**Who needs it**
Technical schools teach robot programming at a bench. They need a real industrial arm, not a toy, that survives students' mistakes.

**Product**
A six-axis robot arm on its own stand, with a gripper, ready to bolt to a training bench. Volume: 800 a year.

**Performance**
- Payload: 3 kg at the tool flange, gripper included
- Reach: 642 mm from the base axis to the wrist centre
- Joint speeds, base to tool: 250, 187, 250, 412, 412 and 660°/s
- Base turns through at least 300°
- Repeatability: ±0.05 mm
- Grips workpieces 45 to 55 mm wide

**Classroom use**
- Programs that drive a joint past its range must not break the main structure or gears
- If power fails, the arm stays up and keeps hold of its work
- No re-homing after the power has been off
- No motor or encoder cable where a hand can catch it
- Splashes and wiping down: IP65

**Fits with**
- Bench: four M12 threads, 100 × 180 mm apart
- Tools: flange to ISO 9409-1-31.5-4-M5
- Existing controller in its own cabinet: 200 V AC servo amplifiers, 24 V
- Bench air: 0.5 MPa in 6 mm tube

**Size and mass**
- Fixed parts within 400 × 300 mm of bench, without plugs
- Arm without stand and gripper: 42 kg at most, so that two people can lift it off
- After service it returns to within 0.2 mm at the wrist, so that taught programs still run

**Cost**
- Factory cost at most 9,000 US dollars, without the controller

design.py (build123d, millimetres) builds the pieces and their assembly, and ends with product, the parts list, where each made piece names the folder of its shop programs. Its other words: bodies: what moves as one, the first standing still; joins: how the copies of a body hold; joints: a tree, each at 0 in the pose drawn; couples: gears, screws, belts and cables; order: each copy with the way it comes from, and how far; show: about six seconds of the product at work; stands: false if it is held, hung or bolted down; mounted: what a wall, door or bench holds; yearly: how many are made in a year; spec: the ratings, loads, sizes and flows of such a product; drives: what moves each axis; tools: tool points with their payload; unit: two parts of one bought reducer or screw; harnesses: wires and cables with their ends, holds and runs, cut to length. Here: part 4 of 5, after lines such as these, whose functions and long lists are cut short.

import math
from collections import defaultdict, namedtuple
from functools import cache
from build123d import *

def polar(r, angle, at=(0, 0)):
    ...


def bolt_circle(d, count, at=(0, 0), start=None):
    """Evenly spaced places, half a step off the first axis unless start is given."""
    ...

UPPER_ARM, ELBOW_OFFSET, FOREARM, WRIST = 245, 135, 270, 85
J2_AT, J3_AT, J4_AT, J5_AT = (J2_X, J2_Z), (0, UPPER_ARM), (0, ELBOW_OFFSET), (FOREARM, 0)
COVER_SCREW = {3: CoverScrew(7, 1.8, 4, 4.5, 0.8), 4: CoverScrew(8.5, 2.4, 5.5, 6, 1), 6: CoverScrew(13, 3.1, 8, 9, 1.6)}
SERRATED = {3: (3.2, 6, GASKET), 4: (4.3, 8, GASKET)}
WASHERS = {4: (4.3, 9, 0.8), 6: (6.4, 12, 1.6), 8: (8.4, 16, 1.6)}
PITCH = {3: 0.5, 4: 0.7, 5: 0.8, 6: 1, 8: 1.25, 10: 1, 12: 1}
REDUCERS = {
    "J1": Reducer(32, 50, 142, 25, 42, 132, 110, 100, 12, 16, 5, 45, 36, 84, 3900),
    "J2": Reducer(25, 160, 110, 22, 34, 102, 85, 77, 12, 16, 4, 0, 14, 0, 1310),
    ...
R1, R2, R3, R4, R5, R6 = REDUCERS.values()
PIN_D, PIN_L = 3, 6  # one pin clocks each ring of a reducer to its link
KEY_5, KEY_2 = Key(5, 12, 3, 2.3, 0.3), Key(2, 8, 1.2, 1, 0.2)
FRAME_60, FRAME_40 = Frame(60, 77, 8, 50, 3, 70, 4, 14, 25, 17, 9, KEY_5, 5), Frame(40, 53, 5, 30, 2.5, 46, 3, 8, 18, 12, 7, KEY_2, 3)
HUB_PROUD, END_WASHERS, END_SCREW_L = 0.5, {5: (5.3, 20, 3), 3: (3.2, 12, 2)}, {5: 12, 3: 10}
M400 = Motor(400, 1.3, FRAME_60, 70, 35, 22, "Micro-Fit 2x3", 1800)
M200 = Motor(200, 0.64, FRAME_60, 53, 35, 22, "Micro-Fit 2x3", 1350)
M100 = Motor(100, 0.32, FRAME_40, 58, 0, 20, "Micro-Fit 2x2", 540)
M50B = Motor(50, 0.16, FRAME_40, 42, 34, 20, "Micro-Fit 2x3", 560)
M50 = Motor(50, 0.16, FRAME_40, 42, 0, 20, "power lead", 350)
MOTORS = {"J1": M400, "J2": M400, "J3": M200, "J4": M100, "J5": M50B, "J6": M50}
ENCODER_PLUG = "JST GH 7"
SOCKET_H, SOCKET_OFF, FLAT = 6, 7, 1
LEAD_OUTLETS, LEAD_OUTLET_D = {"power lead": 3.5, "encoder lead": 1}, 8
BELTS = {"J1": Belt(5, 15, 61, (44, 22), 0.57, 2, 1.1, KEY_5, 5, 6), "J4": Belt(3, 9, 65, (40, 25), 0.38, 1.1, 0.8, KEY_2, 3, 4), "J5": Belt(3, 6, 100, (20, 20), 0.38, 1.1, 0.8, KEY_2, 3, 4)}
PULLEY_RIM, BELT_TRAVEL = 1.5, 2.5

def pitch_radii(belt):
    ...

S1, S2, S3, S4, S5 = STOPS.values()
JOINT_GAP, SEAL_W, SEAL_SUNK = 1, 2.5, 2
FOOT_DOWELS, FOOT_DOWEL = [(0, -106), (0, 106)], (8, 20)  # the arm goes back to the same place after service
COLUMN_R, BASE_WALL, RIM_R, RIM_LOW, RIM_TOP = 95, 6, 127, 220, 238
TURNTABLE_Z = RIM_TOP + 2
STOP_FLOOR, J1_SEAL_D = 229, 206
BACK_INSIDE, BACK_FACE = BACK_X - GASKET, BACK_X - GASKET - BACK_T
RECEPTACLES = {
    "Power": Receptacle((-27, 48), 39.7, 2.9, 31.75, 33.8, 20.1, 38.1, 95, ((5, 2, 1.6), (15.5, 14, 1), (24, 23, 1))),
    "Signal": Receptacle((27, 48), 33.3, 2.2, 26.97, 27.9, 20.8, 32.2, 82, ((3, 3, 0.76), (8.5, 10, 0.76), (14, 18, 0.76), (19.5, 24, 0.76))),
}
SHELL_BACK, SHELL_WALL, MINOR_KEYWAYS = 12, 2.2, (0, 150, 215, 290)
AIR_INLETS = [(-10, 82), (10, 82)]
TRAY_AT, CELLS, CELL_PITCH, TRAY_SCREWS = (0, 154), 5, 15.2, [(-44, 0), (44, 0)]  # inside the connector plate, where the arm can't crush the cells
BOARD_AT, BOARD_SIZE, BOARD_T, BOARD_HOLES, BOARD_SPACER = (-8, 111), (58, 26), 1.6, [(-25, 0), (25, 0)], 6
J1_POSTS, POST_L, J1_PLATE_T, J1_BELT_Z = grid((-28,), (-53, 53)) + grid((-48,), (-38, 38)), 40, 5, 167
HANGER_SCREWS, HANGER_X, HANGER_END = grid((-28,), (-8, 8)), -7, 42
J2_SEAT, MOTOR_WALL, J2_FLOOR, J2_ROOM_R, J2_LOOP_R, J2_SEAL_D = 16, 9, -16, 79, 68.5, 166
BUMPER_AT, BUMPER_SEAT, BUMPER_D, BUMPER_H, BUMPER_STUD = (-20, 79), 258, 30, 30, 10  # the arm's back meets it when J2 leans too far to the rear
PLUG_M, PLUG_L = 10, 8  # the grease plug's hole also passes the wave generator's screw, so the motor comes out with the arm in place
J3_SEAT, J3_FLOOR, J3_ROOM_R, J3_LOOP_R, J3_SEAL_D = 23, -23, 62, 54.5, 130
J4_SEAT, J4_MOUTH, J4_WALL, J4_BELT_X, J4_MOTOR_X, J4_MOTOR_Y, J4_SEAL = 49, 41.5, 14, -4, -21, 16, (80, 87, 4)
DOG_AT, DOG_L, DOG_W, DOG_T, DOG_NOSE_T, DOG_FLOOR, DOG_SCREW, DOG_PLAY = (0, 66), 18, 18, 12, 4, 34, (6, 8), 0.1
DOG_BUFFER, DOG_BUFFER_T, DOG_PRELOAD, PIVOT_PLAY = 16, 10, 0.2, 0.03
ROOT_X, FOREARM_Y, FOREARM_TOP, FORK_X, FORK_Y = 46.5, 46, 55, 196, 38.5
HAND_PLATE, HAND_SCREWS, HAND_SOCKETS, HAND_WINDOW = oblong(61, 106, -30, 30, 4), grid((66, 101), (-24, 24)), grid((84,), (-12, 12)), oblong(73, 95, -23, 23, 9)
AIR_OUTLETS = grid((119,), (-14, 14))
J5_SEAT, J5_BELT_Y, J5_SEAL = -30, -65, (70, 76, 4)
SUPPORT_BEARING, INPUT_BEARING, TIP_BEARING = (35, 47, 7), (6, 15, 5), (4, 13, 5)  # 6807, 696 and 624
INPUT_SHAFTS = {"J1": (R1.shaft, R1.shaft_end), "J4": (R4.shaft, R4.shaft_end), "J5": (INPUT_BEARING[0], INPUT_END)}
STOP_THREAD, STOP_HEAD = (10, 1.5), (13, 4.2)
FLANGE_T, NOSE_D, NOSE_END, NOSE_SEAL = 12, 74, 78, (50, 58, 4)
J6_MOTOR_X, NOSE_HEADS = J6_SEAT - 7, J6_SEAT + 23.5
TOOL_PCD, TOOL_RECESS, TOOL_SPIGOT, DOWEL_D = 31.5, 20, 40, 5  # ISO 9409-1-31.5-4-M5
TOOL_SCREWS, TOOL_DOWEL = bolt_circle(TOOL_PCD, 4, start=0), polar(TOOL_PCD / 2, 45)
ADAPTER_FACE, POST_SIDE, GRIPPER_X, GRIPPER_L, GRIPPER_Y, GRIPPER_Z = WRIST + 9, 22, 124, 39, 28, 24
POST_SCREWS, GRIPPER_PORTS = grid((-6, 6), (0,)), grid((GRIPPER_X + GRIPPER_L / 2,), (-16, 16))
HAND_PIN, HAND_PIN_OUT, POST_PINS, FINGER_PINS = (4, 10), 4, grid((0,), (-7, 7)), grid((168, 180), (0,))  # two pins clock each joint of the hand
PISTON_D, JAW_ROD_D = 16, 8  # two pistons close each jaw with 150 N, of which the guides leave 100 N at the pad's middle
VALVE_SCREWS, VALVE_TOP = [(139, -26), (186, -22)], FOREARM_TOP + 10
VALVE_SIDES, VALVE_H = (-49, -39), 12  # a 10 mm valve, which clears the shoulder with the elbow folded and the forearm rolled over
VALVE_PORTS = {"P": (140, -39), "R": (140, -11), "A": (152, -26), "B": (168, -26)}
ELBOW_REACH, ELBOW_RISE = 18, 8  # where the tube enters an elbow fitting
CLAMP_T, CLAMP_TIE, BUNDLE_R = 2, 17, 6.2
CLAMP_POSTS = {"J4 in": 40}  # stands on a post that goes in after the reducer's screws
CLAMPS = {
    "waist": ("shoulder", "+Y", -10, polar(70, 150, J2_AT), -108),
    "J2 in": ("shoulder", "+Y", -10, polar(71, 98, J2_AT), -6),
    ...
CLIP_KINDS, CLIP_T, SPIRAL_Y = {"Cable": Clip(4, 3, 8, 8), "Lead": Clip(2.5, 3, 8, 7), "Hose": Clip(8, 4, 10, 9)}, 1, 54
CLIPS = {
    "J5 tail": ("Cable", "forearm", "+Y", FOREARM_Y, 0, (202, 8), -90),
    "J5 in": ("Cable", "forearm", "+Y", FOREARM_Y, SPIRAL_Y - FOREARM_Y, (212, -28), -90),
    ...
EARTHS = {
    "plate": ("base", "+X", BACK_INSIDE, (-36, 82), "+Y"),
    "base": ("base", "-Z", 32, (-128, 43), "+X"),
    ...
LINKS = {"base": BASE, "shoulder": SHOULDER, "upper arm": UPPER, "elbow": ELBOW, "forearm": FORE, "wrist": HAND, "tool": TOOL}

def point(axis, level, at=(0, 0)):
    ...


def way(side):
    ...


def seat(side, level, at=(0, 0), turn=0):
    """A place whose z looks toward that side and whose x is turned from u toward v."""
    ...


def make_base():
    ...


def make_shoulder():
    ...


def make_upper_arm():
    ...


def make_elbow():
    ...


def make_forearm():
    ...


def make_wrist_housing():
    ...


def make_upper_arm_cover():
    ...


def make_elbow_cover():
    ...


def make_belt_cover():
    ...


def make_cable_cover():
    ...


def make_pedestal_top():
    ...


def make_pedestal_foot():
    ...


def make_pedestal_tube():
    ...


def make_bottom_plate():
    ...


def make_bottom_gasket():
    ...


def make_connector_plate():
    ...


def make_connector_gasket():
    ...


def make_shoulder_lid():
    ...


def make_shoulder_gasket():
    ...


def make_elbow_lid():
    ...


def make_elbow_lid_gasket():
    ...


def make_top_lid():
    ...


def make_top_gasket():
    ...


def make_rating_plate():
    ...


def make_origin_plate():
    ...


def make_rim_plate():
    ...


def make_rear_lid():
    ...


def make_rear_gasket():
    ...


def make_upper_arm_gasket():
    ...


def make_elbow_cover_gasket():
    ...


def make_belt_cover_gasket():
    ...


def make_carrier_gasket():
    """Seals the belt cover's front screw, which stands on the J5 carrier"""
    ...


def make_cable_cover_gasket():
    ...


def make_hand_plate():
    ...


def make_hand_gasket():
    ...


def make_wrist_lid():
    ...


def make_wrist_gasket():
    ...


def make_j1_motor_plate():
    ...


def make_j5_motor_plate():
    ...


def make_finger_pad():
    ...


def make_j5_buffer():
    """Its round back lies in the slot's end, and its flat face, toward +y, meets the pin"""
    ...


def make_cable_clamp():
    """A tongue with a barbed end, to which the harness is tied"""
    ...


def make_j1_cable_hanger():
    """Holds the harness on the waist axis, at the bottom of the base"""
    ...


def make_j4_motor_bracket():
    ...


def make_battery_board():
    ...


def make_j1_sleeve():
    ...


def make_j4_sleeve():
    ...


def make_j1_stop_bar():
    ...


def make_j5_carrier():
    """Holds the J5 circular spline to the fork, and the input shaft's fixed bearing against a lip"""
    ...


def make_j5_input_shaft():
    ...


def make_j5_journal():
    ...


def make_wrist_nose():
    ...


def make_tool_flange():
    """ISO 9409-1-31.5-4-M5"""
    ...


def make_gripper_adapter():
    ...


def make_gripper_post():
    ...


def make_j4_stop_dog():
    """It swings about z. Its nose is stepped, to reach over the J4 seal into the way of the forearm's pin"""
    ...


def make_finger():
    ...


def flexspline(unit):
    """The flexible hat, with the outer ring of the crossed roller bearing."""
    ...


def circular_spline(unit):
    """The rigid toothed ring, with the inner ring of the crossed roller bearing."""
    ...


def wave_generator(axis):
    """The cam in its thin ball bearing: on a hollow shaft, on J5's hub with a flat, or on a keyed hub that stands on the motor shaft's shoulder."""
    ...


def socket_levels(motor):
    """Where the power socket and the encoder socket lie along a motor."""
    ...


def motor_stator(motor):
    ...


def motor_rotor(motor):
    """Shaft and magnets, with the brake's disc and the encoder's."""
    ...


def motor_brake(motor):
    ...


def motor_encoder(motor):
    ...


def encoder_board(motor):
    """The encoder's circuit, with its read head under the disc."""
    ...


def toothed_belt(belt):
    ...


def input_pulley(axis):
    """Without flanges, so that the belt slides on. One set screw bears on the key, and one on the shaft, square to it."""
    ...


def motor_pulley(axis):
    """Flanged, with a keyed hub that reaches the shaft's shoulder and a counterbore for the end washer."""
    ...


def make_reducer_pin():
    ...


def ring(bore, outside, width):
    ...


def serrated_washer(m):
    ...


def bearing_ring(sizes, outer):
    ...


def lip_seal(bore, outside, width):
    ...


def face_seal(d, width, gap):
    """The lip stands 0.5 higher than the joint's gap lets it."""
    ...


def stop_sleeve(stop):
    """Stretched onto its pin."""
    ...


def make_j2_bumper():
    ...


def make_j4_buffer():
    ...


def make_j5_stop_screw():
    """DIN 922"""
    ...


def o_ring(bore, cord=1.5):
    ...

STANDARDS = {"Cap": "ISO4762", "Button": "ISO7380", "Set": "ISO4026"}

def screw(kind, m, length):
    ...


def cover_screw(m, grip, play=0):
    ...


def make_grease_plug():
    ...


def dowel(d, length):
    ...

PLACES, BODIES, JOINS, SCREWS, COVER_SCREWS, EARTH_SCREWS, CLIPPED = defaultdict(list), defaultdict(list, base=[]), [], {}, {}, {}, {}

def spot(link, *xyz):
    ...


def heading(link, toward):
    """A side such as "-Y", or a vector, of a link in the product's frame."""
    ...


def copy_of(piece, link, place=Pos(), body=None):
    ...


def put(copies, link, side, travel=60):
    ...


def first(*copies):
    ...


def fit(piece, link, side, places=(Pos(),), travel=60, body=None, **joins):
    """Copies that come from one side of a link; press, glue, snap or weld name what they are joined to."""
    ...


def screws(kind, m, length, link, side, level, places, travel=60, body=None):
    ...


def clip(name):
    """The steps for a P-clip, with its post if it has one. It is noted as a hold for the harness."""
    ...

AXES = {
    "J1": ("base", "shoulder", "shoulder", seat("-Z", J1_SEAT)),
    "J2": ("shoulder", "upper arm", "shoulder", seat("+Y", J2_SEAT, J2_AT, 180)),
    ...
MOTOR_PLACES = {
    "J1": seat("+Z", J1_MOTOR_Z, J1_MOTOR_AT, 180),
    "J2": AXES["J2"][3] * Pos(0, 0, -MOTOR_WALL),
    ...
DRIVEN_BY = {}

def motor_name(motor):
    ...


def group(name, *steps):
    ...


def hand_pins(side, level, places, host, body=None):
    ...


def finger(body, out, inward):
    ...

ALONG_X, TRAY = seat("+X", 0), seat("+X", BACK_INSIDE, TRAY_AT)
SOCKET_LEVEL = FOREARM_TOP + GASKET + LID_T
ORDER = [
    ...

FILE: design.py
    screws("Cap", 3, 16, "forearm", "+Z", VALVE_TOP, VALVE_SCREWS),
    fit("Push in fitting", "forearm", "+Z", [seat("+Z", VALVE_TOP, VALVE_PORTS[port]) for port in "PR"]),
    fit("Push in elbow", "forearm", "+Z", [seat("+Z", VALVE_TOP, VALVE_PORTS[port], 90) for port in "AB"]),  # they lead the tubes out under the sweep of the jaws
    fit("Socket cap", "forearm", "+Z", [seat("+Z", SOCKET_LEVEL + 10, HAND_SOCKETS[0])]),
    *clip("coil"),
    *clip("switch"),
    *clip("valve"),
    fit("Gripper adapter", "tool", "+X", [ALONG_X]),
    screws("Cap", 5, 16, "tool", "+X", ADAPTER_FACE, TOOL_SCREWS),
    group(
        "post",
        first(copy_of("Gripper post", "tool", ALONG_X)),
        *[hand_pins(side, level, POST_PINS, "Gripper post-1") for side, level in (("-X", ADAPTER_FACE), ("+X", GRIPPER_X))],
    ),
    put(["@post"], "tool", "+X"),
    put([copy_of("Gripper body", "tool"), copy_of("Gripper switch", "tool"), copy_of("Gripper jaw", "tool", body="left jaw"), copy_of("Gripper jaw", "tool", Rot(180, 0, 0), "right jaw")], "tool", "+X"),
    screws("Cap", 4, 70, "tool", "+X", GRIPPER_X + GRIPPER_L - 6, POST_SCREWS, 110),
    fit("Speed controller", "tool", "+Z", [seat("+Z", GRIPPER_Z, at, 180) for at in GRIPPER_PORTS], 30),
    *clip("hand"),
    *finger("left jaw", "+Y", "-Y"),
    *finger("right jaw", "-Y", "+Y"),
    fit("Hand plug", "forearm", "+Z", [seat("+Z", SOCKET_LEVEL + 10, HAND_SOCKETS[1])]),
]
JOINS += [[f"{name} bearing outer ring-1", host, "press"] for name, host in (("Support", "Wrist housing-1"), ("Tip", "Wrist housing-1"), ("Input", "J5 carrier-1"))]
JOINS += [["J5 input shaft-1", other, "press"] for other in ("J5 wave generator-1", "Input bearing inner ring-1")]


# ---------------------------------------------------------------- wiring
# The controller stands in its own cabinet, with the six amplifiers, the brake outputs and the two-channel stop circuit,
# which cuts the amplifiers' supply and the brakes' 24 V. Its two cables end at the connectors on the base.
# Connector 1: 200 V three-phase and earth from each amplifier: J1, J2 2.6 A (7.8 peak), J3 1.5 A, J4 to J6 0.8 A; 24 V, 0.35 A to each brake of J1, J2, J3, J5.
# Connector 2: 5 V, 0.1 A and a serial pair for each encoder; 24 V, 0.5 A, one input and one output at each hand socket (gripper switch, valve coil).
# Connector 1's AWG22 and AWG24 wires take its size 20 contacts, and its earth a size 16; connector 2's cores, all AWG28 (0.08 mm2), take size 22D.
# Each encoder cable's screen has a pin of its own at both ends. The earthed shells meet before any pin does.
# Earth: from connector 1 an AWG18 wire runs from screw to screw (connector plate, base, upper arm, elbow, forearm), in and out of
# ring terminals that are made for two wires; an AWG20 goes on to the J6 motor in the wrist, 0.06 ohm in all. The shoulder has its motor's AWG22.
# Each metal lid is earthed to its casting through a serrated washer.
# Battery board: 3.6 V from five cells, each with its diode, through a fuse and a resistor; each encoder has a plus and a minus wire from it.
# Air: 0.5 MPa to the valve on the forearm, and its exhaust back. With the coil dead, port A closes the jaws, so the work stays held.
def joined(link):
    """The harness is laid from the base outward, and is tied and plugged in each link when that has gone on."""
    return {} if link in ("base", "shoulder", "wrist") else {"after": "@upper arm" if link == "upper arm" else EARTH_SCREWS["forearm"]}


def tie(name):
    link, side, level, at, turn = CLAMPS[name]
    number = next(n for n, place in enumerate(PLACES["Cable clamp"], 1) if place.position == (LINKS[link] * seat(side, level, at)).position)
    return {"tie": f"Cable clamp-{number}", "at": spot(link, point(side, level + way(side).Y * (CLAMP_T + BUNDLE_R), polar(CLAMP_TIE, turn, at))), "along": heading(link, point(side, 0, polar(1, turn))), **joined(link)}


def motor_end(axis, which):
    unit, link, place = MOTORS[axis], AXES[axis][0], MOTOR_PLACES[axis]
    out, row = [heading(link, (place * Pos(*v)).position - place.position) for v in ((1, 0, 0), (0, 1, 0))]
    by = ENCODER_PLUG if which else unit.plug
    mouth = (place * Pos(unit.frame.side / 2 + SOCKET_H, 0, socket_levels(unit)[which])).position
    return {"on": DRIVEN_BY[axis][-1 if which else 2 * bool(unit.brake)], "by": by, "at": spot(link, mouth), "out": out, "row": row, **joined(link)}


def end(on, by, link, at, side, **words):
    return {"on": on, "by": by, "at": spot(link, *at), "out": heading(link, side), **words}


def wrist_leads():
    """The J6 motor's power lead leaves to the rear, and goes out sideways with the encoder's through the J5 journal."""
    (power, encoder), y = [J6_MOTOR_X + level for level in socket_levels(M50)], FRAME_40.side / 2
    return {
        "motor": end(DRIVEN_BY["J6"][0], "lead", "wrist", (power - LEAD_OUTLET_D / 2, y + LEAD_OUTLETS["power lead"] / 2, 0), "-X", row=heading("wrist", "+Z")),
        "encoder": end(DRIVEN_BY["J6"][-1], "lead", "wrist", (encoder, y + LEAD_OUTLETS["encoder lead"], 0), "+Y", row=heading("wrist", "+Z")),
    }


def receptacle_end(name, **words):
    shell = RECEPTACLES[name]
    return end(f"{name} receptacle shell-1", f"M23 {sum(count for _, count, _ in shell.rings)}", "base", (BACK_INSIDE + SHELL_BACK, *shell.at), "+X", drawn=f"{name} receptacle insert-1", **words)


def earth_end(name):
    link, side, level, at, out = EARTHS[name]
    return end(EARTH_SCREWS[name], "ring M4", link, point(side, level, at), out, row=heading(link, side), **joined(link))


def plug_pair(by, at, side, mate):
    return end("Forearm-1", by, "forearm", at, side, row=heading("forearm", "+Y"), mates=mate, **joined("forearm"))

def wrist_plugs(side, other):
    """The J6 motor's leads end in plug pairs under the forearm's cable cover."""
    return {name: plug_pair(by, at, side, f"{other}.{name}") for name, by, at in (("m6", "Micro-Fit 2x2", (150, 36, 29)), ("e6", "DF11 8", (150, 36, -29)))}


def breakout(link, at, toward):
    return {"at": spot(link, *at), "along": heading(link, toward)}


def via(link, *points):
    return [spot(link, *p) for p in points]


def tied(*run):
    return {"via": list(run), "cover": "ties"}


def braided(*run):
    return {"via": list(run), "cover": "braid"}


def loop(link, r, at, *turns):
    """Points of a rolling loop round a joint, as (angle, y)."""
    return [spot(link, point("Y", y, polar(r, angle, at))) for angle, y in turns]


def spiral(*places):
    """Points of the J6 leads' flat spiral, as (x, z) of the forearm."""
    return [spot("forearm", point("Y", SPIRAL_Y + 3, at)) for at in places]


def power_cores(unit, finest=24):
    gauge, amps = {400: (22, 2.6), 200: (24, 1.5)}.get(unit.watts, (finest, 0.8))
    cores = [("U", gauge, "red", amps), ("V", gauge, "white", amps), ("W", gauge, "black", amps), ("PE", 20 if unit is M50 else gauge, "green-yellow", 0)]
    cores += [("brake+", finest, "yellow", 0.35), ("brake-", finest, "blue", 0.35)] * bool(unit.brake)
    return [(net, f"AWG{size} PTFE flex 600 V {colour}", load) for net, size, colour, load in cores]


def encoder_cable(axis, start, stop, pins, mm2=0.08, d=2.4):
    nets = (("5V", "red"), ("0V", "black"), ("data+", "blue"), ("data-", "white"), ("screen", "grey"))
    cores = [[f"{axis} {net}", str(next(pins)), str(pin), colour, 0.1] for pin, (net, colour) in enumerate(nets, 1)]
    return {"kind": f"4x{mm2} screened twisted-pair robot cable with drain wire", "d": d, "from": start, "to": stop, "cores": cores}


def backup_wires(start, first_pin, stop):
    return [[net, f"{start}.{first_pin + k}", f"{stop}.{6 + k}", f"{FINE_WIRE} {colour}", 0.01] for k, (net, colour) in enumerate((("BAT", "orange"), ("GND", "violet")))]


def hand_wires(starts, stops):
    cores = [(f"hand {n} {net}", colour) for n in (1, 2) for net, colour in (("24V", "brown"), ("out", "white"), ("0V", "blue"), ("in", "black"))]
    return [[net, start, stop, f"{FINE_WIRE} {colour}", 0.5] for (net, colour), start, stop in zip(cores, starts, stops)]


def arm_wires():
    wires, cables, power, signal = [], [], iter(range(2, 49)), iter(range(1, 49))
    earths = ["cn1.1"] + [f"{name} earth.1" for name in EARTHS]
    wires += [["PE", a, b, "AWG18 PTFE flex 600 V green-yellow"] for a, b in zip(earths, earths[1:])]
    for n, (axis, unit) in enumerate(MOTORS.items(), 1):
        for pin, (net, size, load) in enumerate(power_cores(unit), 1):
            source = ["PE>J6 PE", earths[-1]] if (axis, net) == ("J6", "PE") else [f"{axis} {net}", f"cn1.{next(power)}"]
            wires.append([*source, f"m{n}.{pin}", size, load])
        cables.append(encoder_cable(axis, "cn2", f"e{n}", signal))
        wires += backup_wires("battery", 2 * n - 1, f"e{n}")
    wires += hand_wires((f"cn2.{pin}" for pin in signal), HAND_PINS)
    cables += [{"kind": "torsion-rated PU robot hose 4x2.5", "d": 4, "from": f"inlet{n}", "to": f"outlet{n}"} for n in (1, 2)]
    return {"wires": wires, "cables": cables}


def hose(start, stop):
    return {"kind": "red PU hose 4x2.5", "d": 4, "from": start, "to": stop}


def valve_tube(n, port):
    """A low arch from an air outlet to the valve, behind the sweep of the jaws."""
    (x, y), (u, v) = AIR_OUTLETS[n - 1], VALVE_PORTS[port]
    ends = {"outlet": end(f"Air outlet-{n}", "fitting", "forearm", (x, y, FOREARM_TOP + 16), "+Z"), "valve": valve_end(port)}
    return {"name": f"Tube {port}", "ends": ends, "runs": [["outlet", 68, spot("forearm", (x + u) / 2, (y + v) / 2, 100), "valve"]], "cables": [hose("outlet", "valve")]}


def valve_end(port):
    x, y = VALVE_PORTS[port]
    if port in "AB":
        return end(f"Push in elbow-{'AB'.index(port) + 1}", "fitting", "forearm", (x, y + ELBOW_REACH, VALVE_TOP + ELBOW_RISE), "+Y")
    return end(f"Push in fitting-{'PR'.index(port) + 1}", "fitting", "forearm", (x, y, VALVE_TOP + 16.7), "+Z")


FINE_WIRE, HAND_PINS, HAND_PAIR = "AWG28 PTFE flex 600 V", [f"hand.{pin}" for pin in range(1, 9)], (104, 33, 32)
HARNESSES = [
    {
        "name": "Arm",
        "after": "@connector plate",
        "ends": {
            "cn1": receptacle_end("Power", amps=7.5, mm2=1.3, keyed="shell 21, key N"),
            "cn2": receptacle_end("Signal", amps=5, mm2=0.34, keyed="shell 17, key A"),
            **{f"inlet{n}": end(f"Air inlet-{n}", "fitting", "base", (BACK_FACE + 12, *at), "+X") for n, at in enumerate(AIR_INLETS, 1)},
            **{f"outlet{n}": end(f"Air outlet-{n}", "fitting", "forearm", (*at, FOREARM_TOP - 12), "-Z", **joined("forearm")) for n, at in enumerate(AIR_OUTLETS, 1)},
            "hand": plug_pair("DF11 10", HAND_PAIR, "+X", "Sockets.hand"),
            **{f"{letter}{n}": motor_end(axis, which) for n, axis in enumerate(MOTORS, 1) if axis != "J6" for which, letter in enumerate("me")},
            **wrist_plugs("-X", "Wrist"),
            **{f"{name} earth": earth_end(name) for name in EARTHS},
            "battery": {"board": "Battery board-1", "ref": "J2"},
        },
        "holds": {
            "back": breakout("base", (-100, 46, 60), "+X"),
            "hanger": {"tie": "J1 cable hanger-1", **breakout("base", (0, 0, HANGER_END + 10), "+Z")},
            **{name: tie(name) for name in CLAMPS},
            "J2 motor": breakout("shoulder", (34, -62, 368), "-Y"),
            "J3 motor": breakout("elbow", (-33, -48, 42), "-Y"),
            "fork": breakout("forearm", (180, 4, 0), "+Z"),
            "J5 motor": breakout("forearm", (150, 4, 33), "-X"),
        },
        "runs": [
            ["cn1", 110, "back"], ["cn2", 80, "back"], ["inlet1", 100, "back"], ["inlet2", 85, "back"],
            ["back", 70, *via("base", (-122, 30, 60)), "m1"], ["back", 78, *via("base", (-120, 28, 42)), "e1"],
            ["back", 120, *via("base", (-135, 25, 95)), "battery"], ["back", 125, *via("base", (-135, 20, 72), (-160, -15, 95)), "plate earth"],
            ["back", 65, *via("base", (-85, 44, 42)), "base earth"],
            tied("back", 150, *via("base", (-55, 44, 40), (-15, 20, 20)), "hanger"),
            ["hanger", 350, *via("shoulder", (0, 0, 160), (2, 0, 265)), "waist"],  # loose and greased, as at J4, so that each wire twists by itself
            ["waist", 130, *loop("shoulder", J2_LOOP_R, J2_AT, (138, -2), (124, -19), (135, -42)), "J2 motor", 45, "m2"], ["J2 motor", 65, "e2"],
            braided("waist", 98, *loop("shoulder", J2_LOOP_R, J2_AT, (140, 0), (112, 0)), "J2 in"),
            braided("J2 in", 390, *loop("shoulder", J2_LOOP_R, J2_AT, (55, -3), (25, -4), (-10, -4), (-52, -2), (-76, 9), (-85, 35), (-76, 63), (-52, 78), (-5, 78)), "J2 out"),
            braided("J2 out", 182, *via("upper arm", (24, 76, 92), (8, 76, 125), (-12, 76, 172)), "arm", 93, *loop("upper arm", J3_LOOP_R, J3_AT, (195, 79), (165, 79)), "J3 in"),
            ["J2 out", 60, *via("upper arm", (18, 80, 66)), "upper arm earth"],
            braided("J3 in", 335, *loop("upper arm", J3_LOOP_R, J3_AT, (100, 77), (60, 78), (20, 77), (-13, 61), (-27, 28), (-13, -3), (20, -15)), "J3 out"),
            ["J3 out", 87, *via("elbow", (-80, -21, 72)), "J4 in"],
            ["J4 in", 170, *via("elbow", (-90, -14, 55), (-65, -14, 38), (-42, -28, 42)), "J3 motor", 45, "m3"], ["J3 motor", 70, "e3"],
            ["J4 in", 105, *via("elbow", (-78, -18, 145), (-66, 8, 155)), "m4"], ["J4 in", 100, *via("elbow", (-88, -20, 140), (-92, 5, 150)), "e4"],
            ["J4 in", 120, *via("elbow", (-84, -18, 150), (-80, 22, 156)), "elbow earth"],
            ["J4 in", 315, *via("elbow", (-74, -16, 137), (-50, -6, 141), (-10, 0, ELBOW_OFFSET), (55, 0, ELBOW_OFFSET)), *via("forearm", (85, 0, -4), (122, 7, -26)), "J4 out"],
            ["J4 out", 57, *via("forearm", (173, 9, -24)), "fork", 55, *via("forearm", (173, 4, 26)), "J5 motor"],
            ["fork", 75, *via("forearm", (181, 12, -16), (176, 30, -34), (172, 44, -33)), "forearm earth"],
            ["J5 motor", 130, *via("forearm", (124, -4, 24), (112, -22, 8), (119, -20, 26)), "outlet1"],
            ["J5 motor", 140, *via("forearm", (120, 4, 28), (98, 8, 16), (112, 14, 8)), "outlet2"],
            ["J5 motor", 100, *via("forearm", (110, 8, 30), (98, 22, 10)), "m5"], ["J5 motor", 130, *via("forearm", (110, 2, 34), (88, 20, 18), (100, 40, 2)), "e5"],
            ["J5 motor", 60, "hand"], ["J5 motor", 60, *via("forearm", (128, 22, 26)), "m6"],
            ["J5 motor", 145, *via("forearm", (115, 12, 26), (96, 28, -6), (118, 36, -29)), "e6"],
        ],
        **arm_wires(),
    },
    {
        "name": "Wrist",
        "after": "@elbow",
        "ends": wrist_leads() | wrist_plugs("+X", "Arm"),
        "holds": {name: CLIPPED[name] for name in ("J5 tail", "J5 in", "J5 out")} | {"J6 motor": breakout("wrist", (-10.5, 27, 0), "+Y")},
        "runs": [
            ["m6", 60, "J5 tail"], ["e6", 65, "J5 tail"],
            ["J5 tail", 72, *via("forearm", (220, 49, -1), (233, 52, -18), (224, 56, -34)), "J5 in"],
            braided("J5 in", 240, *spiral((184, -26), (170, -2), (181, 24), (208, 37), (238, 39), (268, 38), (292, 23)), "J5 out"),  # greased, as it glides in the cover
            ["J5 out", 43, "J6 motor"],
            ["J6 motor", 17, "motor"], ["J6 motor", 5.5, "encoder"],
        ],
        "wires": [[f"J6 {net}", f"m6.{pin}", f"motor.{pin}", size, load] for pin, (net, size, load) in enumerate(power_cores(M50, finest=26), 1)] + backup_wires("e6", 6, "encoder"),
        "cables": [encoder_cable("J6", "e6", "encoder", iter(range(1, 6)), mm2=0.05, d=2)],
    },
    {
        "name": "Sockets",
        "after": "@hand plate",
        "ends": {
            **{f"hand{n}": end(f"Hand socket-{n}", "solder", "forearm", (*at, SOCKET_LEVEL - 8), "-Z", row=heading("forearm", "+X"), pitch=2) for n, at in enumerate(HAND_SOCKETS, 1)},
            "hand": plug_pair("DF11 10", HAND_PAIR, "-X", "Arm.hand") | {"after": "@hand plate"},
        },
        "runs": [["hand", 80, *via("forearm", (78, 12, 24)), "hand1"], ["hand", 42, "hand2"]],
        "wires": hand_wires(HAND_PINS, [f"hand{n}.{pin}" for n in (1, 2) for pin in range(1, 5)]),
    },
    {
        "name": "Cells",
        "after": "Cell-1",
        "ends": {"tray": end("Cell tray-1", "lead", "base", (BACK_INSIDE + 9, 30, TRAY_AT[1] - 28), "-Z", row=heading("base", "+Y"), pitch=2), "board": {"board": "Battery board-1", "ref": "J1"}},
        "runs": [["tray", 65, *via("base", (BACK_INSIDE + 22, 32, 108)), "board"]],
        "wires": [["CELL", "tray.1", "board.1", "AWG26 red", 0.01], ["GND", "tray.2", "board.2", "AWG26 black", 0.01]],
    },
    {
        "name": "Hand",
        "ends": {
            "plug": end("Hand socket-2", "M12 4", "forearm", (*HAND_SOCKETS[1], SOCKET_LEVEL + 40), "+Z", drawn="Hand plug-1"),
            "coil": end("Valve coil-1", "lead", "forearm", (212, VALVE_SIDES[0], FOREARM_TOP + 7), "-Y"),
            "switch": end("Gripper switch-1", "lead", "tool", (GRIPPER_X + 8, 0, GRIPPER_Z + 2), "-X"),
            **{f"valve {port}": valve_end(port) for port in "AB"},
            **{f"gripper {port}": end(f"Speed controller-{n}", "fitting", "tool", (x - ELBOW_REACH, y, GRIPPER_Z + ELBOW_RISE), "-X") for n, (port, (x, y)) in enumerate(zip("AB", GRIPPER_PORTS), 1)},
        },
        "holds": {f"{name} clip": CLIPPED[name] for name in ("coil", "switch", "valve", "hand")},
        "runs": [
            # Both leads turn down and forward straight after the plug, so that they pass the upper arm and its stop ear as the forearm rolls
            ["plug", 98, *via("forearm", (94, 11, 109), (104, 7, 100), (103, -9, 82), (101, -32, 65)), "coil clip", 124, *via("forearm", (140, -60, 60), (198, -66, 62)), "coil"],
            ["plug", 95, *via("forearm", (94, 13, 109), (105, 17, 100), (111, 25, 74), (123, 25, 60)), "switch clip", 52, "valve clip"],
            ["valve A", 53, "valve clip"], ["valve B", 41, "valve clip"],
            tied("valve clip", 660, *via("forearm", (205, 110, 85), (230, 205, 110), (285, 130, 100)), "hand clip"),  # one loose loop, long enough for a full turn of J6 each way
            ["hand clip", 104, *via("tool", (103, -24, -6), (103, -22, 18), (112, -4, 26)), "switch"],
            ["hand clip", 88, *via("tool", (102, -21, -8), (102, -23, 16), (110, -19, 30)), "gripper A"],
            ["hand clip", 108, *via("tool", (102, -20, -8), (102, -18, 16), (102, -2, 27), (110, 12, 31)), "gripper B"],
        ],
        "cables": [
            {"kind": "2x0.14 black robot cable", "d": 2.6, "from": "plug", "to": "coil", "cores": [["hand 2 out", "2", "1", "white", 0.05], ["hand 2 0V", "3", "2", "blue", 0.05]]},
            {"kind": "2x0.14 black robot cable", "d": 2.6, "from": "plug", "to": "switch", "cores": [["hand 2 24V", "1", "1", "brown", 0.02], ["hand 2 in", "4", "2", "black", 0.02]]},
            *[hose(f"valve {port}", f"gripper {port}") for port in "AB"],
        ],
    },
    *[valve_tube(n, port) for n, port in enumerate("PR", 1)],
]


# ---------------------------------------------------------------- list of pieces
IVORY, RED = "#d2d0c3 paint", "#7d2630 paint"


def made(material, finish, *names):
    return {name: {"folder": name.lower().replace(" ", "_"), "material": material, "finish": finish} for name in names}


def bought(name, material, finish, grams, threads=(), **words):
    return {"bought": name, "material": material, "finish": finish, "grams": grams, **({"threads": list(threads)} if threads else {}), **words}


def threads(m, start, end, places=((0, 0),), axis="Z", male=False, pitch=None):
    return [{"male": male, "d": m, "pitch": pitch or PITCH[m], "from": list(point(axis, start, at)), "to": list(point(axis, end, at))} for at in places]


def reducer_pieces(axis, unit):
    name = f"strain wave reducer, hat unit {unit.size} with crossed roller bearing, {unit.ratio} to 1, " + (f"sealed, hollow shaft {unit.bore}" if unit.shaft else f"hub bore {unit.bore}") + " with keyway" * (unit is not R5)
    tapped = threads(unit.screw, unit.length, unit.length - 3 * unit.screw, bolt_circle(unit.inner_pcd, unit.inner_count))
    return {
        f"{axis} flexspline": bought(name, "alloy steel", "bright steel", round(0.46 * unit.grams)),
        f"{axis} circular spline": bought(name, "bearing steel", "grey steel", round(0.34 * unit.grams), tapped),
        f"{axis} wave generator": bought(name, "bearing steel", "bright steel", round(0.2 * unit.grams)),
    }


def motor_pieces(unit):
    name = f"AC servo motor 200 V {unit.watts} W, {unit.torque} N m, 6000 rpm, flange {unit.frame.side}, stepped shaft with keyway and tapped end, oil seal, absolute encoder" + ", 24 V spring brake" * bool(unit.brake)
    shares = {"stator": 0.52, "rotor": 0.18, "brake": 0.24, "encoder": 0.06} if unit.brake else {"stator": 0.68, "rotor": 0.22, "encoder": 0.1}
    looks = {"stator": ("steel", "black paint"), "rotor": ("steel", "bright steel"), "brake": ("steel", "dark grey paint"), "encoder": ("PBT", "black plastic")}
    tapped = threads(unit.frame.end_screw, unit.frame.shaft_l, unit.frame.shaft_l - 10)
    parts = {f"{motor_name(unit)} {part}": bought(name, *looks[part], round(share * unit.grams), tapped * (part == "rotor")) for part, share in shares.items()}
    return parts | {f"{motor_name(unit)} encoder board": bought(name, "FR4", "green plastic", unit.frame.side / 20)}


def belt_pieces(axis, belt):
    pieces = {f"{axis} belt": bought(f"timing belt round-tooth {belt.pitch} mm, {belt.width} wide, endless, {belt.teeth} teeth", "rubber", "black rubber", round(belt.teeth * belt.pitch**2 * belt.width / 1400), flexible=True)}
    bores, root = (INPUT_SHAFTS[axis][0], MOTORS[axis].frame.shaft), pitch_radii(belt)[0] - belt.land - belt.depth
    tapped = [thread for side in "XY" for thread in threads(belt.set_screw, bores[0] / 2, root, axis=side)]
    for role, form, teeth, r, bore in zip(("input", "motor"), ("without flanges or hub", "two flanges, hub and counterbore"), belt.pulleys, pitch_radii(belt), bores):
        grams = round(math.pi * (r**2 - bore**2 / 4) * (belt.width + 2 * PULLEY_RIM) * 0.0025)
        pieces[f"{axis} {role} pulley"] = bought(f"timing pulley {belt.pitch} mm pitch, {teeth} teeth, bore {bore} with keyway, {form}", "aluminium 6061", "aluminium", grams, tapped * (role == "input"))
    return pieces


# The joints' seals are slimmer than DIN 3760 has them; the seal maker moulds them to order
LIP_SEALS = {"J4 seal": J4_SEAL, "J5 seal": J5_SEAL, "J6 seal": NOSE_SEAL}
FACE_SEALS = {"J1 face seal": (J1_SEAL_D, 4, TURNTABLE_Z - RIM_TOP), "J2 face seal": (J2_SEAL_D, SEAL_W, JOINT_GAP), "J3 face seal": (J3_SEAL_D, SEAL_W, JOINT_GAP)}
O_RINGS = {"J2 O ring": R2.spline_d + 5, "J3 O ring": R3.spline_d + 6, "Wrist O ring": R6.spline_d + 4}
GRIPPER = f"pneumatic wide parallel gripper actuator, double-acting cylinders of bore {PISTON_D}, rods guided at both ends, stroke 20, jaws coupled by rack and pinion, with switch"
VALVE = "pneumatic solenoid valve 5/2, 10 wide, on sub-base, M5, 24 V DC 0.6 W"
POWER_RECEPTACLE = "circular bayonet receptacle MS27505E21F39P, shell 21, key N, conductive gasket, IP67, 600 V, crimp pins: 37 size 20 for AWG24-20, 2 size 16 for AWG20-16"
SIGNAL_RECEPTACLE = "circular bayonet receptacle MS27505E17F35PA, shell 17, key A, conductive gasket, IP67, 55 crimp pins size 22D for AWG28-22"
STOP_PIECES = {"J1": S1, "Arm": S2, "J4": S4}
PIECES = {
    **made("mild steel S235", RED, "Pedestal foot", "Pedestal tube", "Pedestal top"),
    **made("aluminium A356", IVORY, "Base", "Shoulder", "Upper arm", "Elbow", "Forearm", "Wrist housing"),
    **made("PC-ABS", IVORY, "Upper arm cover", "Elbow cover", "Belt cover", "Cable cover"),
    **made("aluminium 5052-H32", IVORY, "Shoulder lid", "Elbow lid", "Top lid", "Rating plate", "Origin plate", "Rim plate", "Rear lid", "Wrist lid"),
    **made("aluminium 5052-H32", "aluminium", "J4 motor bracket"),
    **made("steel DC01", IVORY, "Connector plate", "Hand plate"),
    **made("steel DC01", "zinc steel", "Bottom plate", "J5 motor plate"),
    **made("mild steel S235", "zinc steel", "J1 motor plate", "J1 cable hanger", "Cable clamp", "J1 stop bar"),
    **made("foam", "#55554f rubber", "Bottom gasket", "Connector gasket", "Shoulder gasket", "Upper arm gasket", "Elbow cover gasket", "Elbow lid gasket", "Top gasket", "Rear gasket", "Belt cover gasket", "Carrier gasket", "Cable cover gasket", "Hand gasket", "Wrist gasket"),
    **made("rubber NBR", "black rubber", "Finger pad"),
    **made("rubber", "black rubber", "J5 buffer"),  # polyurethane rubber, 95 Shore A, listed without its compound
    **made("acetal (POM)", "white plastic", "J1 sleeve", "J4 sleeve"),
    **made("aluminium 6061-T6", "grey anodised aluminium", "Wrist nose"),
    **made("aluminium 6061-T6", "aluminium", "J5 carrier", "Gripper adapter", "Gripper post", "Finger"),
    **made("stainless steel 303", "stainless steel", "J5 input shaft", "J5 journal", "Tool flange", "J4 stop dog"),
    **made("FR4", "green", "Battery board"),
    **{name: piece for axis, unit in REDUCERS.items() for name, piece in reducer_pieces(axis, unit).items()},
    **{name: piece for unit in MOTORS.values() for name, piece in motor_pieces(unit).items()},
    **{name: piece for axis, belt in BELTS.items() for name, piece in belt_pieces(axis, belt).items()},
    **{f"{name} bearing {part} ring": {"bought": f"BEARING {number}"} for name, number in (("Input", 696), ("Tip", 624)) for part in ("outer", "inner")},  # both are the 2RS type, sealed on each side
    **{f"Support bearing {part} ring": bought("thin section ball bearing 6807-2RS, {} x {} x {}, radial, 4.7 kN".format(*SUPPORT_BEARING), "bearing steel", "bright steel", grams) for part, grams in (("outer", 18), ("inner", 11))},
    **{name: bought("rotary shaft seal {} x {} x {}, NBR".format(*size), "rubber NBR", "black rubber", round(size[0] / 8)) for name, size in LIP_SEALS.items()},
    **{name: bought(f"axial lip seal {d} x {width}, NBR", "rubber NBR", "black rubber", round(d * width / 80)) for name, (d, width, _) in FACE_SEALS.items()},
    **{name: {"bought": f"ORING {bore}x1.5", "material": "rubber NBR"} for name, bore in O_RINGS.items()},
    **{name: {"bought": f"{STANDARDS[kind]} M{m}x{length}", "finish": "blackened steel"} for name, (kind, m, length) in SCREWS.items()},
    **{name: bought(f"pan head screw with shoulder DIN 923 M{m} x {grip:g}", "steel", "blackened steel", 1.2 * (m - 2), threads(m, -grip, -grip - COVER_SCREW[m].thread, male=True)) for name, (m, grip) in COVER_SCREWS.items()},
    "Grease plug": bought("taper screw plug DIN906 M10x1, steel, hexagon socket 5", "steel", "blackened steel", 3.9, threads(PLUG_M, 0, -PLUG_L, male=True)),
    **{f"{name} stop pin": bought(f"hardened dowel pin {stop.pin} m6 x {stop.length}, steel, ISO 8734", "hardened steel, 60 HRC", "ground steel", round(0.0061 * stop.pin**2 * stop.length, 1)) for name, stop in STOP_PIECES.items()},
    **{f"{name} stop sleeve": bought(f"polyurethane rubber buffer sleeve {stop.pin} x {stop.sleeve} x {stop.sleeve_l}, 90 Shore A", "polyurethane rubber", "black rubber", round(stop.sleeve_l / 5)) for name, stop in STOP_PIECES.items() if stop.sleeve},
    "J2 bumper": bought(f"polyurethane rubber buffer {BUMPER_D} x {BUMPER_H}, 90 Shore A, with steel stud M8 x {BUMPER_STUD}", "polyurethane rubber", "black rubber", 38, threads(8, 0, -BUMPER_STUD, male=True)),
    "J4 buffer": bought(f"polyurethane rubber buffer block {DOG_BUFFER} x {DOG_BUFFER} x {DOG_BUFFER_T}, 95 Shore A", "polyurethane rubber", "black rubber", 3),
    "Dog screw": bought("pan head screw with shoulder DIN 923 M{} x {}".format(*DOG_SCREW), "steel", "blackened steel", 8, threads(DOG_SCREW[0], -DOG_SCREW[1], -DOG_SCREW[1] - COVER_SCREW[DOG_SCREW[0]].thread, male=True)),
    "J5 stop screw": bought(f"pan head screw with dog point DIN 922 M{STOP_THREAD[0]} x {S5.sunk} x {S5.length - S5.sunk}", "steel", "blackened steel", 10, threads(STOP_THREAD[0], 0, -S5.sunk, male=True, pitch=STOP_THREAD[1])),
    "Foot dowel": {"bought": "ISO2338 {}x{}".format(*FOOT_DOWEL)},
    "Hand pin": {"bought": "ISO2338 {}x{}".format(*HAND_PIN)},
    **{f"Washer M{m}": {"bought": f"ISO7089 M{m}"} for m in WASHERS},
    **{f"Serrated washer M{m}": bought(f"serrated lock washer DIN 6798 A {bore}, for M{m}", "spring steel", "zinc steel", d / 40) for m, (bore, d, _) in SERRATED.items()},
    "Reducer pin": bought(f"diamond locating pin {PIN_D} x {PIN_L}, shank p6, head f7, hardened steel", "hardened steel, 60 HRC", "ground steel", 0.3),
    "Dowel": {"bought": f"ISO2338 {DOWEL_D}x10"},
    **{f"Shaft washer M{m}": bought(f"shaft end washer {bore} x {d} x {t}, hardened", "steel C45", "blackened steel", round(0.0061 * (d**2 - bore**2) * t, 1)) for m, (bore, d, t) in END_WASHERS.items()},
    **{f"Key {w}x{length}": bought(f"parallel key DIN6885 A {w} x {w} x {length}, steel C45", "steel C45", "bright steel", round(0.0072 * w**2 * length, 1)) for w, length, *_ in (KEY_5, KEY_2)},
    "Motor post": bought(f"male-female hexagon standoff M6 x {POST_L} + 12", "steel", "zinc steel", 22, threads(6, 0, -12, male=True) + threads(6, POST_L, POST_L - 12)),
    "Clamp post": bought(f"male-female hexagon standoff M5 x {CLAMP_POSTS['J4 in']} + 6", "steel", "zinc steel", 17, threads(5, 0, -6, male=True) + threads(5, CLAMP_POSTS["J4 in"], CLAMP_POSTS["J4 in"] - 10)),
    "Board spacer": bought(f"male-female hexagon standoff M3 x {BOARD_SPACER} + 4", "brass", "brass", 1, threads(3, 0, -4, male=True) + threads(3, BOARD_SPACER, 0.5)),
    "Power receptacle shell": bought(POWER_RECEPTACLE, "aluminium", "nickel", 26),
    "Power receptacle insert": bought(POWER_RECEPTACLE, "PBT", "black plastic", 21),
    "Signal receptacle shell": bought(SIGNAL_RECEPTACLE, "aluminium", "nickel", 17),
    "Signal receptacle insert": bought(SIGNAL_RECEPTACLE, "PBT", "black plastic", 13),
    "Air inlet": bought("push-in bulkhead union M12x1 with O-ring, 6 to 4 mm tube, 10 bar", "brass", "nickel", 16, threads(12, 0, -9, male=True)),
    "Air outlet": bought("push-in bulkhead union M12x1 with O-ring, 4 mm tube, 10 bar", "brass", "nickel", 14, threads(12, 0, -9, male=True)),
    "Push in fitting": bought("push-in pneumatic fitting M5, 4 mm tube, straight, 10 bar", "brass", "nickel", 7, threads(5, 0, -4, male=True)),
    "Push in elbow": bought("push-in pneumatic banjo elbow M5, 4 mm tube, swivelling, 10 bar", "brass", "nickel", 7, threads(5, 0, -4, male=True)),
    "Speed controller": bought("push-in elbow with flow control M5, 4 mm tube, swivelling", "brass", "nickel", 8, threads(5, 0, -4, male=True)),
    "Hand socket": bought("circular panel socket M12 A, IP67, 4 pins, 250 V 4 A", "brass", "nickel", 14, threads(12, 0, -8, male=True) + threads(12, 10, 2)),
    "Socket cap": bought("screw cap for M12 socket", "PA6", "#e6e3d3 plastic", 2, threads(12, 0, -6, male=True)),
    "Hand plug": bought("circular plug M12 A, 4 pins, 250 V 4 A", "PA6", "black plastic", 16, threads(12, 0, -7, male=True)),
    "Vent plug": bought("push-in breather plug with membrane, IP67, for a 6 mm hole", "PA6", "dark grey plastic", 0.3),
    **{f"{kind} clip": bought(f"nylon P-clip {d} mm, {width} wide, M{m}", "PA6", "white plastic", round(d * width / 80, 1)) for kind, (d, m, width, _) in CLIP_KINDS.items()},
    **{f"Clip post {post}": bought(f"male-female hexagon standoff M3 x {post} + 6", "steel", "zinc steel", round(0.2 * post, 1), threads(3, 0, -6, male=True) + threads(3, post, post - 6)) for _, _, _, _, post, *_ in CLIPS.values() if post},
    "Cell tray": bought("battery holder 5 x AA in parallel with blocking diodes, spring clips and leads", "PP", "black plastic", 28),  # made up to order by a battery pack maker
    "Cell": bought("lithium primary cell ER14505, 3.6 V", "steel", "#7a3c8c plastic", 17),
    "Valve base": bought(VALVE, "aluminium", "aluminium", 75, threads(5, VALVE_TOP, VALVE_TOP - 6, VALVE_PORTS.values())),
    "Valve body": bought(VALVE, "aluminium", "light grey paint", 28),
    "Valve coil": bought(VALVE, "PBT", "black plastic", 18),
    "Gripper body": bought(GRIPPER, "aluminium", "aluminium", 250, threads(5, GRIPPER_Z, GRIPPER_Z - 4.5, GRIPPER_PORTS)),
    "Gripper jaw": bought(GRIPPER, "aluminium", "aluminium", 90),
    "Gripper switch": bought(GRIPPER, "PBT", "black plastic", 2),
}

if __name__ == "__main__":
    assembly = Compound(children=[
        *[place * make_pedestal_foot() for place in PLACES["Pedestal foot"]],  # Pedestal foot
        *[place * make_pedestal_tube() for place in PLACES["Pedestal tube"]],  # Pedestal tube
        *[place * make_pedestal_top() for place in PLACES["Pedestal top"]],  # Pedestal top
        *[place * make_base() for place in PLACES["Base"]],  # Base
        *[place * make_shoulder() for place in PLACES["Shoulder"]],  # Shoulder
        *[place * make_upper_arm() for place in PLACES["Upper arm"]],  # Upper arm
        *[place * make_elbow() for place in PLACES["Elbow"]],  # Elbow
        *[place * make_forearm() for place in PLACES["Forearm"]],  # Forearm
        *[place * make_wrist_housing() for place in PLACES["Wrist housing"]],  # Wrist housing
        *[place * make_upper_arm_cover() for place in PLACES["Upper arm cover"]],  # Upper arm cover
        *[place * make_elbow_cover() for place in PLACES["Elbow cover"]],  # Elbow cover
        *[place * make_belt_cover() for place in PLACES["Belt cover"]],  # Belt cover
        *[place * make_cable_cover() for place in PLACES["Cable cover"]],  # Cable cover
        *[place * make_shoulder_lid() for place in PLACES["Shoulder lid"]],  # Shoulder lid
        *[place * make_elbow_lid() for place in PLACES["Elbow lid"]],  # Elbow lid
        *[place * make_top_lid() for place in PLACES["Top lid"]],  # Top lid
        *[place * make_rating_plate() for place in PLACES["Rating plate"]],  # Rating plate
        *[place * make_origin_plate() for place in PLACES["Origin plate"]],  # Origin plate
        *[place * make_rim_plate() for place in PLACES["Rim plate"]],  # Rim plate
        *[place * make_rear_lid() for place in PLACES["Rear lid"]],  # Rear lid
        *[place * make_wrist_lid() for place in PLACES["Wrist lid"]],  # Wrist lid
        *[place * make_connector_plate() for place in PLACES["Connector plate"]],  # Connector plate
        *[place * make_hand_plate() for place in PLACES["Hand plate"]],  # Hand plate
        *[place * make_bottom_plate() for place in PLACES["Bottom plate"]],  # Bottom plate
        *[place * make_j5_motor_plate() for place in PLACES["J5 motor plate"]],  # J5 motor plate
        *[place * make_j1_motor_plate() for place in PLACES["J1 motor plate"]],  # J1 motor plate
        *[place * make_j4_motor_bracket() for place in PLACES["J4 motor bracket"]],  # J4 motor bracket
        *[place * make_j1_cable_hanger() for place in PLACES["J1 cable hanger"]],  # J1 cable hanger
        *[place * make_cable_clamp() for place in PLACES["Cable clamp"]],  # Cable clamp
        *[place * make_j1_stop_bar() for place in PLACES["J1 stop bar"]],  # J1 stop bar
        *[place * make_bottom_gasket() for place in PLACES["Bottom gasket"]],  # Bottom gasket
        *[place * make_connector_gasket() for place in PLACES["Connector gasket"]],  # Connector gasket
        *[place * make_shoulder_gasket() for place in PLACES["Shoulder gasket"]],  # Shoulder gasket
        *[place * make_upper_arm_gasket() for place in PLACES["Upper arm gasket"]],  # Upper arm gasket
        *[place * make_elbow_cover_gasket() for place in PLACES["Elbow cover gasket"]],  # Elbow cover gasket
        *[place * make_elbow_lid_gasket() for place in PLACES["Elbow lid gasket"]],  # Elbow lid gasket
        *[place * make_top_gasket() for place in PLACES["Top gasket"]],  # Top gasket
        *[place * make_rear_gasket() for place in PLACES["Rear gasket"]],  # Rear gasket
        *[place * make_belt_cover_gasket() for place in PLACES["Belt cover gasket"]],  # Belt cover gasket
        *[place * make_carrier_gasket() for place in PLACES["Carrier gasket"]],  # Carrier gasket
        *[place * make_cable_cover_gasket() for place in PLACES["Cable cover gasket"]],  # Cable cover gasket
        *[place * make_hand_gasket() for place in PLACES["Hand gasket"]],  # Hand gasket
        *[place * make_wrist_gasket() for place in PLACES["Wrist gasket"]],  # Wrist gasket
        *[place * make_finger_pad() for place in PLACES["Finger pad"]],  # Finger pad
        *[place * make_j5_buffer() for place in PLACES["J5 buffer"]],  # J5 buffer
        *[place * make_j1_sleeve() for place in PLACES["J1 sleeve"]],  # J1 sleeve
        *[place * make_j4_sleeve() for place in PLACES["J4 sleeve"]],  # J4 sleeve
        *[place * make_wrist_nose() for place in PLACES["Wrist nose"]],  # Wrist nose
        *[place * make_j5_carrier() for place in PLACES["J5 carrier"]],  # J5 carrier
        *[place * make_gripper_adapter() for place in PLACES["Gripper adapter"]],  # Gripper adapter
        *[place * make_gripper_post() for place in PLACES["Gripper post"]],  # Gripper post
        *[place * make_finger() for place in PLACES["Finger"]],  # Finger

        *[place * make_j5_input_shaft() for place in PLACES["J5 input shaft"]],  # J5 input shaft
        *[place * make_j5_journal() for place in PLACES["J5 journal"]],  # J5 journal
        *[place * make_tool_flange() for place in PLACES["Tool flange"]],  # Tool flange
        *[place * make_j4_stop_dog() for place in PLACES["J4 stop dog"]],  # J4 stop dog
        *[place * make_battery_board() for place in PLACES["Battery board"]],  # Battery board
        *[place * flexspline(R1) for place in PLACES["J1 flexspline"]],  # J1 flexspline
        *[place * circular_spline(R1) for place in PLACES["J1 circular spline"]],  # J1 circular spline
        *[place * wave_generator("J1") for place in PLACES["J1 wave generator"]],  # J1 wave generator
        *[place * flexspline(R2) for place in PLACES["J2 flexspline"]],  # J2 flexspline
        *[place * circular_spline(R2) for place in PLACES["J2 circular spline"]],  # J2 circular spline
        *[place * wave_generator("J2") for place in PLACES["J2 wave generator"]],  # J2 wave generator
        *[place * flexspline(R3) for place in PLACES["J3 flexspline"]],  # J3 flexspline
        *[place * circular_spline(R3) for place in PLACES["J3 circular spline"]],  # J3 circular spline
        *[place * wave_generator("J3") for place in PLACES["J3 wave generator"]],  # J3 wave generator
        *[place * flexspline(R4) for place in PLACES["J4 flexspline"]],  # J4 flexspline
        *[place * circular_spline(R4) for place in PLACES["J4 circular spline"]],  # J4 circular spline
        *[place * wave_generator("J4") for place in PLACES["J4 wave generator"]],  # J4 wave generator
        *[place * flexspline(R5) for place in PLACES["J5 flexspline"]],  # J5 flexspline
        *[place * circular_spline(R5) for place in PLACES["J5 circular spline"]],  # J5 circular spline
        *[place * wave_generator("J5") for place in PLACES["J5 wave generator"]],  # J5 wave generator
        *[place * flexspline(R6) for place in PLACES["J6 flexspline"]],  # J6 flexspline
        *[place * circular_spline(R6) for place in PLACES["J6 circular spline"]],  # J6 circular spline
        *[place * wave_generator("J6") for place in PLACES["J6 wave generator"]],  # J6 wave generator
        *[place * motor_stator(M400) for place in PLACES["Motor 400 W stator"]],  # Motor 400 W stator
        *[place * motor_rotor(M400) for place in PLACES["Motor 400 W rotor"]],  # Motor 400 W rotor
        *[place * motor_brake(M400) for place in PLACES["Motor 400 W brake"]],  # Motor 400 W brake
        *[place * motor_encoder(M400) for place in PLACES["Motor 400 W encoder"]],  # Motor 400 W encoder
        *[place * encoder_board(M400) for place in PLACES["Motor 400 W encoder board"]],  # Motor 400 W encoder board
        *[place * motor_stator(M200) for place in PLACES["Motor 200 W stator"]],  # Motor 200 W stator
        *[place * motor_rotor(M200) for place in PLACES["Motor 200 W rotor"]],  # Motor 200 W rotor
        *[place * motor_brake(M200) for place in PLACES["Motor 200 W brake"]],  # Motor 200 W brake
        *[place * motor_encoder(M200) for place in PLACES["Motor 200 W encoder"]],  # Motor 200 W encoder
        *[place * encoder_board(M200) for place in PLACES["Motor 200 W encoder board"]],  # Motor 200 W encoder board
        *[place * motor_stator(M100) for place in PLACES["Motor 100 W stator"]],  # Motor 100 W stator
        *[place * motor_rotor(M100) for place in PLACES["Motor 100 W rotor"]],  # Motor 100 W rotor
        *[place * motor_encoder(M100) for place in PLACES["Motor 100 W encoder"]],  # Motor 100 W encoder
        *[place * encoder_board(M100) for place in PLACES["Motor 100 W encoder board"]],  # Motor 100 W encoder board
        *[place * motor_stator(M50B) for place in PLACES["Motor 50 W braked stator"]],  # Motor 50 W braked stator
        *[place * motor_rotor(M50B) for place in PLACES["Motor 50 W braked rotor"]],  # Motor 50 W braked rotor
        *[place * motor_brake(M50B) for place in PLACES["Motor 50 W braked brake"]],  # Motor 50 W braked brake
        *[place * motor_encoder(M50B) for place in PLACES["Motor 50 W braked encoder"]],  # Motor 50 W braked encoder
        *[place * encoder_board(M50B) for place in PLACES["Motor 50 W braked encoder board"]],  # Motor 50 W braked encoder board
        *[place * motor_stator(M50) for place in PLACES["Motor 50 W stator"]],  # Motor 50 W stator
        *[place * motor_rotor(M50) for place in PLACES["Motor 50 W rotor"]],  # Motor 50 W rotor
        *[place * motor_encoder(M50) for place in PLACES["Motor 50 W encoder"]],  # Motor 50 W encoder
        *[place * encoder_board(M50) for place in PLACES["Motor 50 W encoder board"]],  # Motor 50 W encoder board
        *[place * toothed_belt(BELTS["J1"]) for place in PLACES["J1 belt"]],  # J1 belt
        *[place * input_pulley("J1") for place in PLACES["J1 input pulley"]],  # J1 input pulley
        *[place * motor_pulley("J1") for place in PLACES["J1 motor pulley"]],  # J1 motor pulley
        *[place * toothed_belt(BELTS["J4"]) for place in PLACES["J4 belt"]],  # J4 belt
        *[place * input_pulley("J4") for place in PLACES["J4 input pulley"]],  # J4 input pulley
        *[place * motor_pulley("J4") for place in PLACES["J4 motor pulley"]],  # J4 motor pulley
        *[place * toothed_belt(BELTS["J5"]) for place in PLACES["J5 belt"]],  # J5 belt
        *[place * input_pulley("J5") for place in PLACES["J5 input pulley"]],  # J5 input pulley
        *[place * motor_pulley("J5") for place in PLACES["J5 motor pulley"]],  # J5 motor pulley
        *[place * bearing_ring(SUPPORT_BEARING, outer=True) for place in PLACES["Support bearing outer ring"]],  # Support bearing outer ring
        *[place * bearing_ring(SUPPORT_BEARING, outer=False) for place in PLACES["Support bearing inner ring"]],  # Support bearing inner ring
        *[place * bearing_ring(INPUT_BEARING, outer=True) for place in PLACES["Input bearing outer ring"]],  # Input bearing outer ring
        *[place * bearing_ring(INPUT_BEARING, outer=False) for place in PLACES["Input bearing inner ring"]],  # Input bearing inner ring
        *[place * bearing_ring(TIP_BEARING, outer=True) for place in PLACES["Tip bearing outer ring"]],  # Tip bearing outer ring
        *[place * bearing_ring(TIP_BEARING, outer=False) for place in PLACES["Tip bearing inner ring"]],  # Tip bearing inner ring
        *[place * lip_seal(*LIP_SEALS["J4 seal"]) for place in PLACES["J4 seal"]],  # J4 seal
        *[place * lip_seal(*LIP_SEALS["J5 seal"]) for place in PLACES["J5 seal"]],  # J5 seal
        *[place * lip_seal(*LIP_SEALS["J6 seal"]) for place in PLACES["J6 seal"]],  # J6 seal
        *[place * face_seal(*FACE_SEALS["J1 face seal"]) for place in PLACES["J1 face seal"]],  # J1 face seal
        *[place * face_seal(*FACE_SEALS["J2 face seal"]) for place in PLACES["J2 face seal"]],  # J2 face seal
        *[place * face_seal(*FACE_SEALS["J3 face seal"]) for place in PLACES["J3 face seal"]],  # J3 face seal
        *[place * o_ring(O_RINGS["J2 O ring"]) for place in PLACES["J2 O ring"]],  # J2 O ring
        *[place * o_ring(O_RINGS["J3 O ring"]) for place in PLACES["J3 O ring"]],  # J3 O ring
        *[place * o_ring(O_RINGS["Wrist O ring"]) for place in PLACES["Wrist O ring"]],  # Wrist O ring
        *[place * screw("Button", 5, 8) for place in PLACES["Button screw M5x8"]],  # Button screw M5x8
        *[place * screw("Cap", 5, 35) for place in PLACES["Cap screw M5x35"]],  # Cap screw M5x35
        *[place * screw("Set", 5, 6) for place in PLACES["Set screw M5x6"]],  # Set screw M5x6
        *[place * screw("Cap", 4, 30) for place in PLACES["Cap screw M4x30"]],  # Cap screw M4x30
        *[place * screw("Cap", 4, 16) for place in PLACES["Cap screw M4x16"]],  # Cap screw M4x16
        *[place * screw("Cap", 5, 12) for place in PLACES["Cap screw M5x12"]],  # Cap screw M5x12
        *[place * screw("Cap", 4, 14) for place in PLACES["Cap screw M4x14"]],  # Cap screw M4x14
        *[place * screw("Button", 4, 8) for place in PLACES["Button screw M4x8"]],  # Button screw M4x8
        *[place * screw("Cap", 3, 30) for place in PLACES["Cap screw M3x30"]],  # Cap screw M3x30
        *[place * screw("Cap", 3, 10) for place in PLACES["Cap screw M3x10"]],  # Cap screw M3x10
        *[place * screw("Set", 3, 4) for place in PLACES["Set screw M3x4"]],  # Set screw M3x4
        *[place * screw("Cap", 3, 8) for place in PLACES["Cap screw M3x8"]],  # Cap screw M3x8
        *[place * screw("Button", 3, 10) for place in PLACES["Button screw M3x10"]],  # Button screw M3x10
        *[place * screw("Cap", 3, 25) for place in PLACES["Cap screw M3x25"]],  # Cap screw M3x25
        *[place * screw("Cap", 3, 12) for place in PLACES["Cap screw M3x12"]],  # Cap screw M3x12
        *[place * screw("Cap", 4, 10) for place in PLACES["Cap screw M4x10"]],  # Cap screw M4x10
        *[place * screw("Button", 3, 6) for place in PLACES["Button screw M3x6"]],  # Button screw M3x6
        *[place * screw("Cap", 3, 16) for place in PLACES["Cap screw M3x16"]],  # Cap screw M3x16
        *[place * screw("Button", 5, 12) for place in PLACES["Button screw M5x12"]],  # Button screw M5x12
        *[place * screw("Cap", 3, 6) for place in PLACES["Cap screw M3x6"]],  # Cap screw M3x6
        *[place * screw("Button", 4, 6) for place in PLACES["Button screw M4x6"]],  # Button screw M4x6
        *[place * screw("Cap", 5, 25) for place in PLACES["Cap screw M5x25"]],  # Cap screw M5x25
        *[place * screw("Cap", 6, 16) for place in PLACES["Cap screw M6x16"]],  # Cap screw M6x16
        *[place * screw("Cap", 4, 25) for place in PLACES["Cap screw M4x25"]],  # Cap screw M4x25
        *[place * screw("Cap", 3, 20) for place in PLACES["Cap screw M3x20"]],  # Cap screw M3x20
        *[place * screw("Cap", 8, 25) for place in PLACES["Cap screw M8x25"]],  # Cap screw M8x25
        *[place * screw("Cap", 5, 16) for place in PLACES["Cap screw M5x16"]],  # Cap screw M5x16
        *[place * screw("Cap", 4, 70) for place in PLACES["Cap screw M4x70"]],  # Cap screw M4x70
        *[place * screw("Button", 4, 16) for place in PLACES["Button screw M4x16"]],  # Button screw M4x16
        *[place * screw("Button", 4, 10) for place in PLACES["Button screw M4x10"]],  # Button screw M4x10
        *[place * screw("Button", 3, 8) for place in PLACES["Button screw M3x8"]],  # Button screw M3x8
        *[place * cover_screw(4, 4) for place in PLACES["Cover screw M4x4"]],  # Cover screw M4x4
        *[place * cover_screw(3, 4) for place in PLACES["Cover screw M3x4"]],  # Cover screw M3x4
        *[place * cover_screw(4, 2.5) for place in PLACES["Cover screw M4x2.5"]],  # Cover screw M4x2.5
        *[place * cover_screw(4, 3) for place in PLACES["Cover screw M4x3"]],  # Cover screw M4x3
        *[place * cover_screw(3, 3) for place in PLACES["Cover screw M3x3"]],  # Cover screw M3x3
        *[place * make_grease_plug() for place in PLACES["Grease plug"]],  # Grease plug
        *[place * dowel(S1.pin, S1.length) for place in PLACES["J1 stop pin"]],  # J1 stop pin
        *[place * dowel(S2.pin, S2.length) for place in PLACES["Arm stop pin"]],  # Arm stop pin
        *[place * dowel(S4.pin, S4.length) for place in PLACES["J4 stop pin"]],  # J4 stop pin
        *[place * make_j4_buffer() for place in PLACES["J4 buffer"]],  # J4 buffer
        *[place * cover_screw(*DOG_SCREW, PIVOT_PLAY) for place in PLACES["Dog screw"]],  # Dog screw
        *[place * make_j5_stop_screw() for place in PLACES["J5 stop screw"]],  # J5 stop screw
        *[place * stop_sleeve(S1) for place in PLACES["J1 stop sleeve"]],  # J1 stop sleeve
        *[place * stop_sleeve(S2) for place in PLACES["Arm stop sleeve"]],  # Arm stop sleeve
        *[place * make_j2_bumper() for place in PLACES["J2 bumper"]],  # J2 bumper
        *[place * dowel(*FOOT_DOWEL) for place in PLACES["Foot dowel"]],  # Foot dowel
        *[place * dowel(*HAND_PIN) for place in PLACES["Hand pin"]],  # Hand pin
        *[place * ring(*WASHERS[4]) for place in PLACES["Washer M4"]],  # Washer M4
        *[place * ring(*WASHERS[6]) for place in PLACES["Washer M6"]],  # Washer M6
        *[place * ring(*WASHERS[8]) for place in PLACES["Washer M8"]],  # Washer M8
        *[place * serrated_washer(3) for place in PLACES["Serrated washer M3"]],  # Serrated washer M3
        *[place * serrated_washer(4) for place in PLACES["Serrated washer M4"]],  # Serrated washer M4
        *[place * make_reducer_pin() for place in PLACES["Reducer pin"]],  # Reducer pin
        *[place * dowel(DOWEL_D, 10) for place in PLACES["Dowel"]],  # Dowel
        *[place * ring(*END_WASHERS[5]) for place in PLACES["Shaft washer M5"]],  # Shaft washer M5
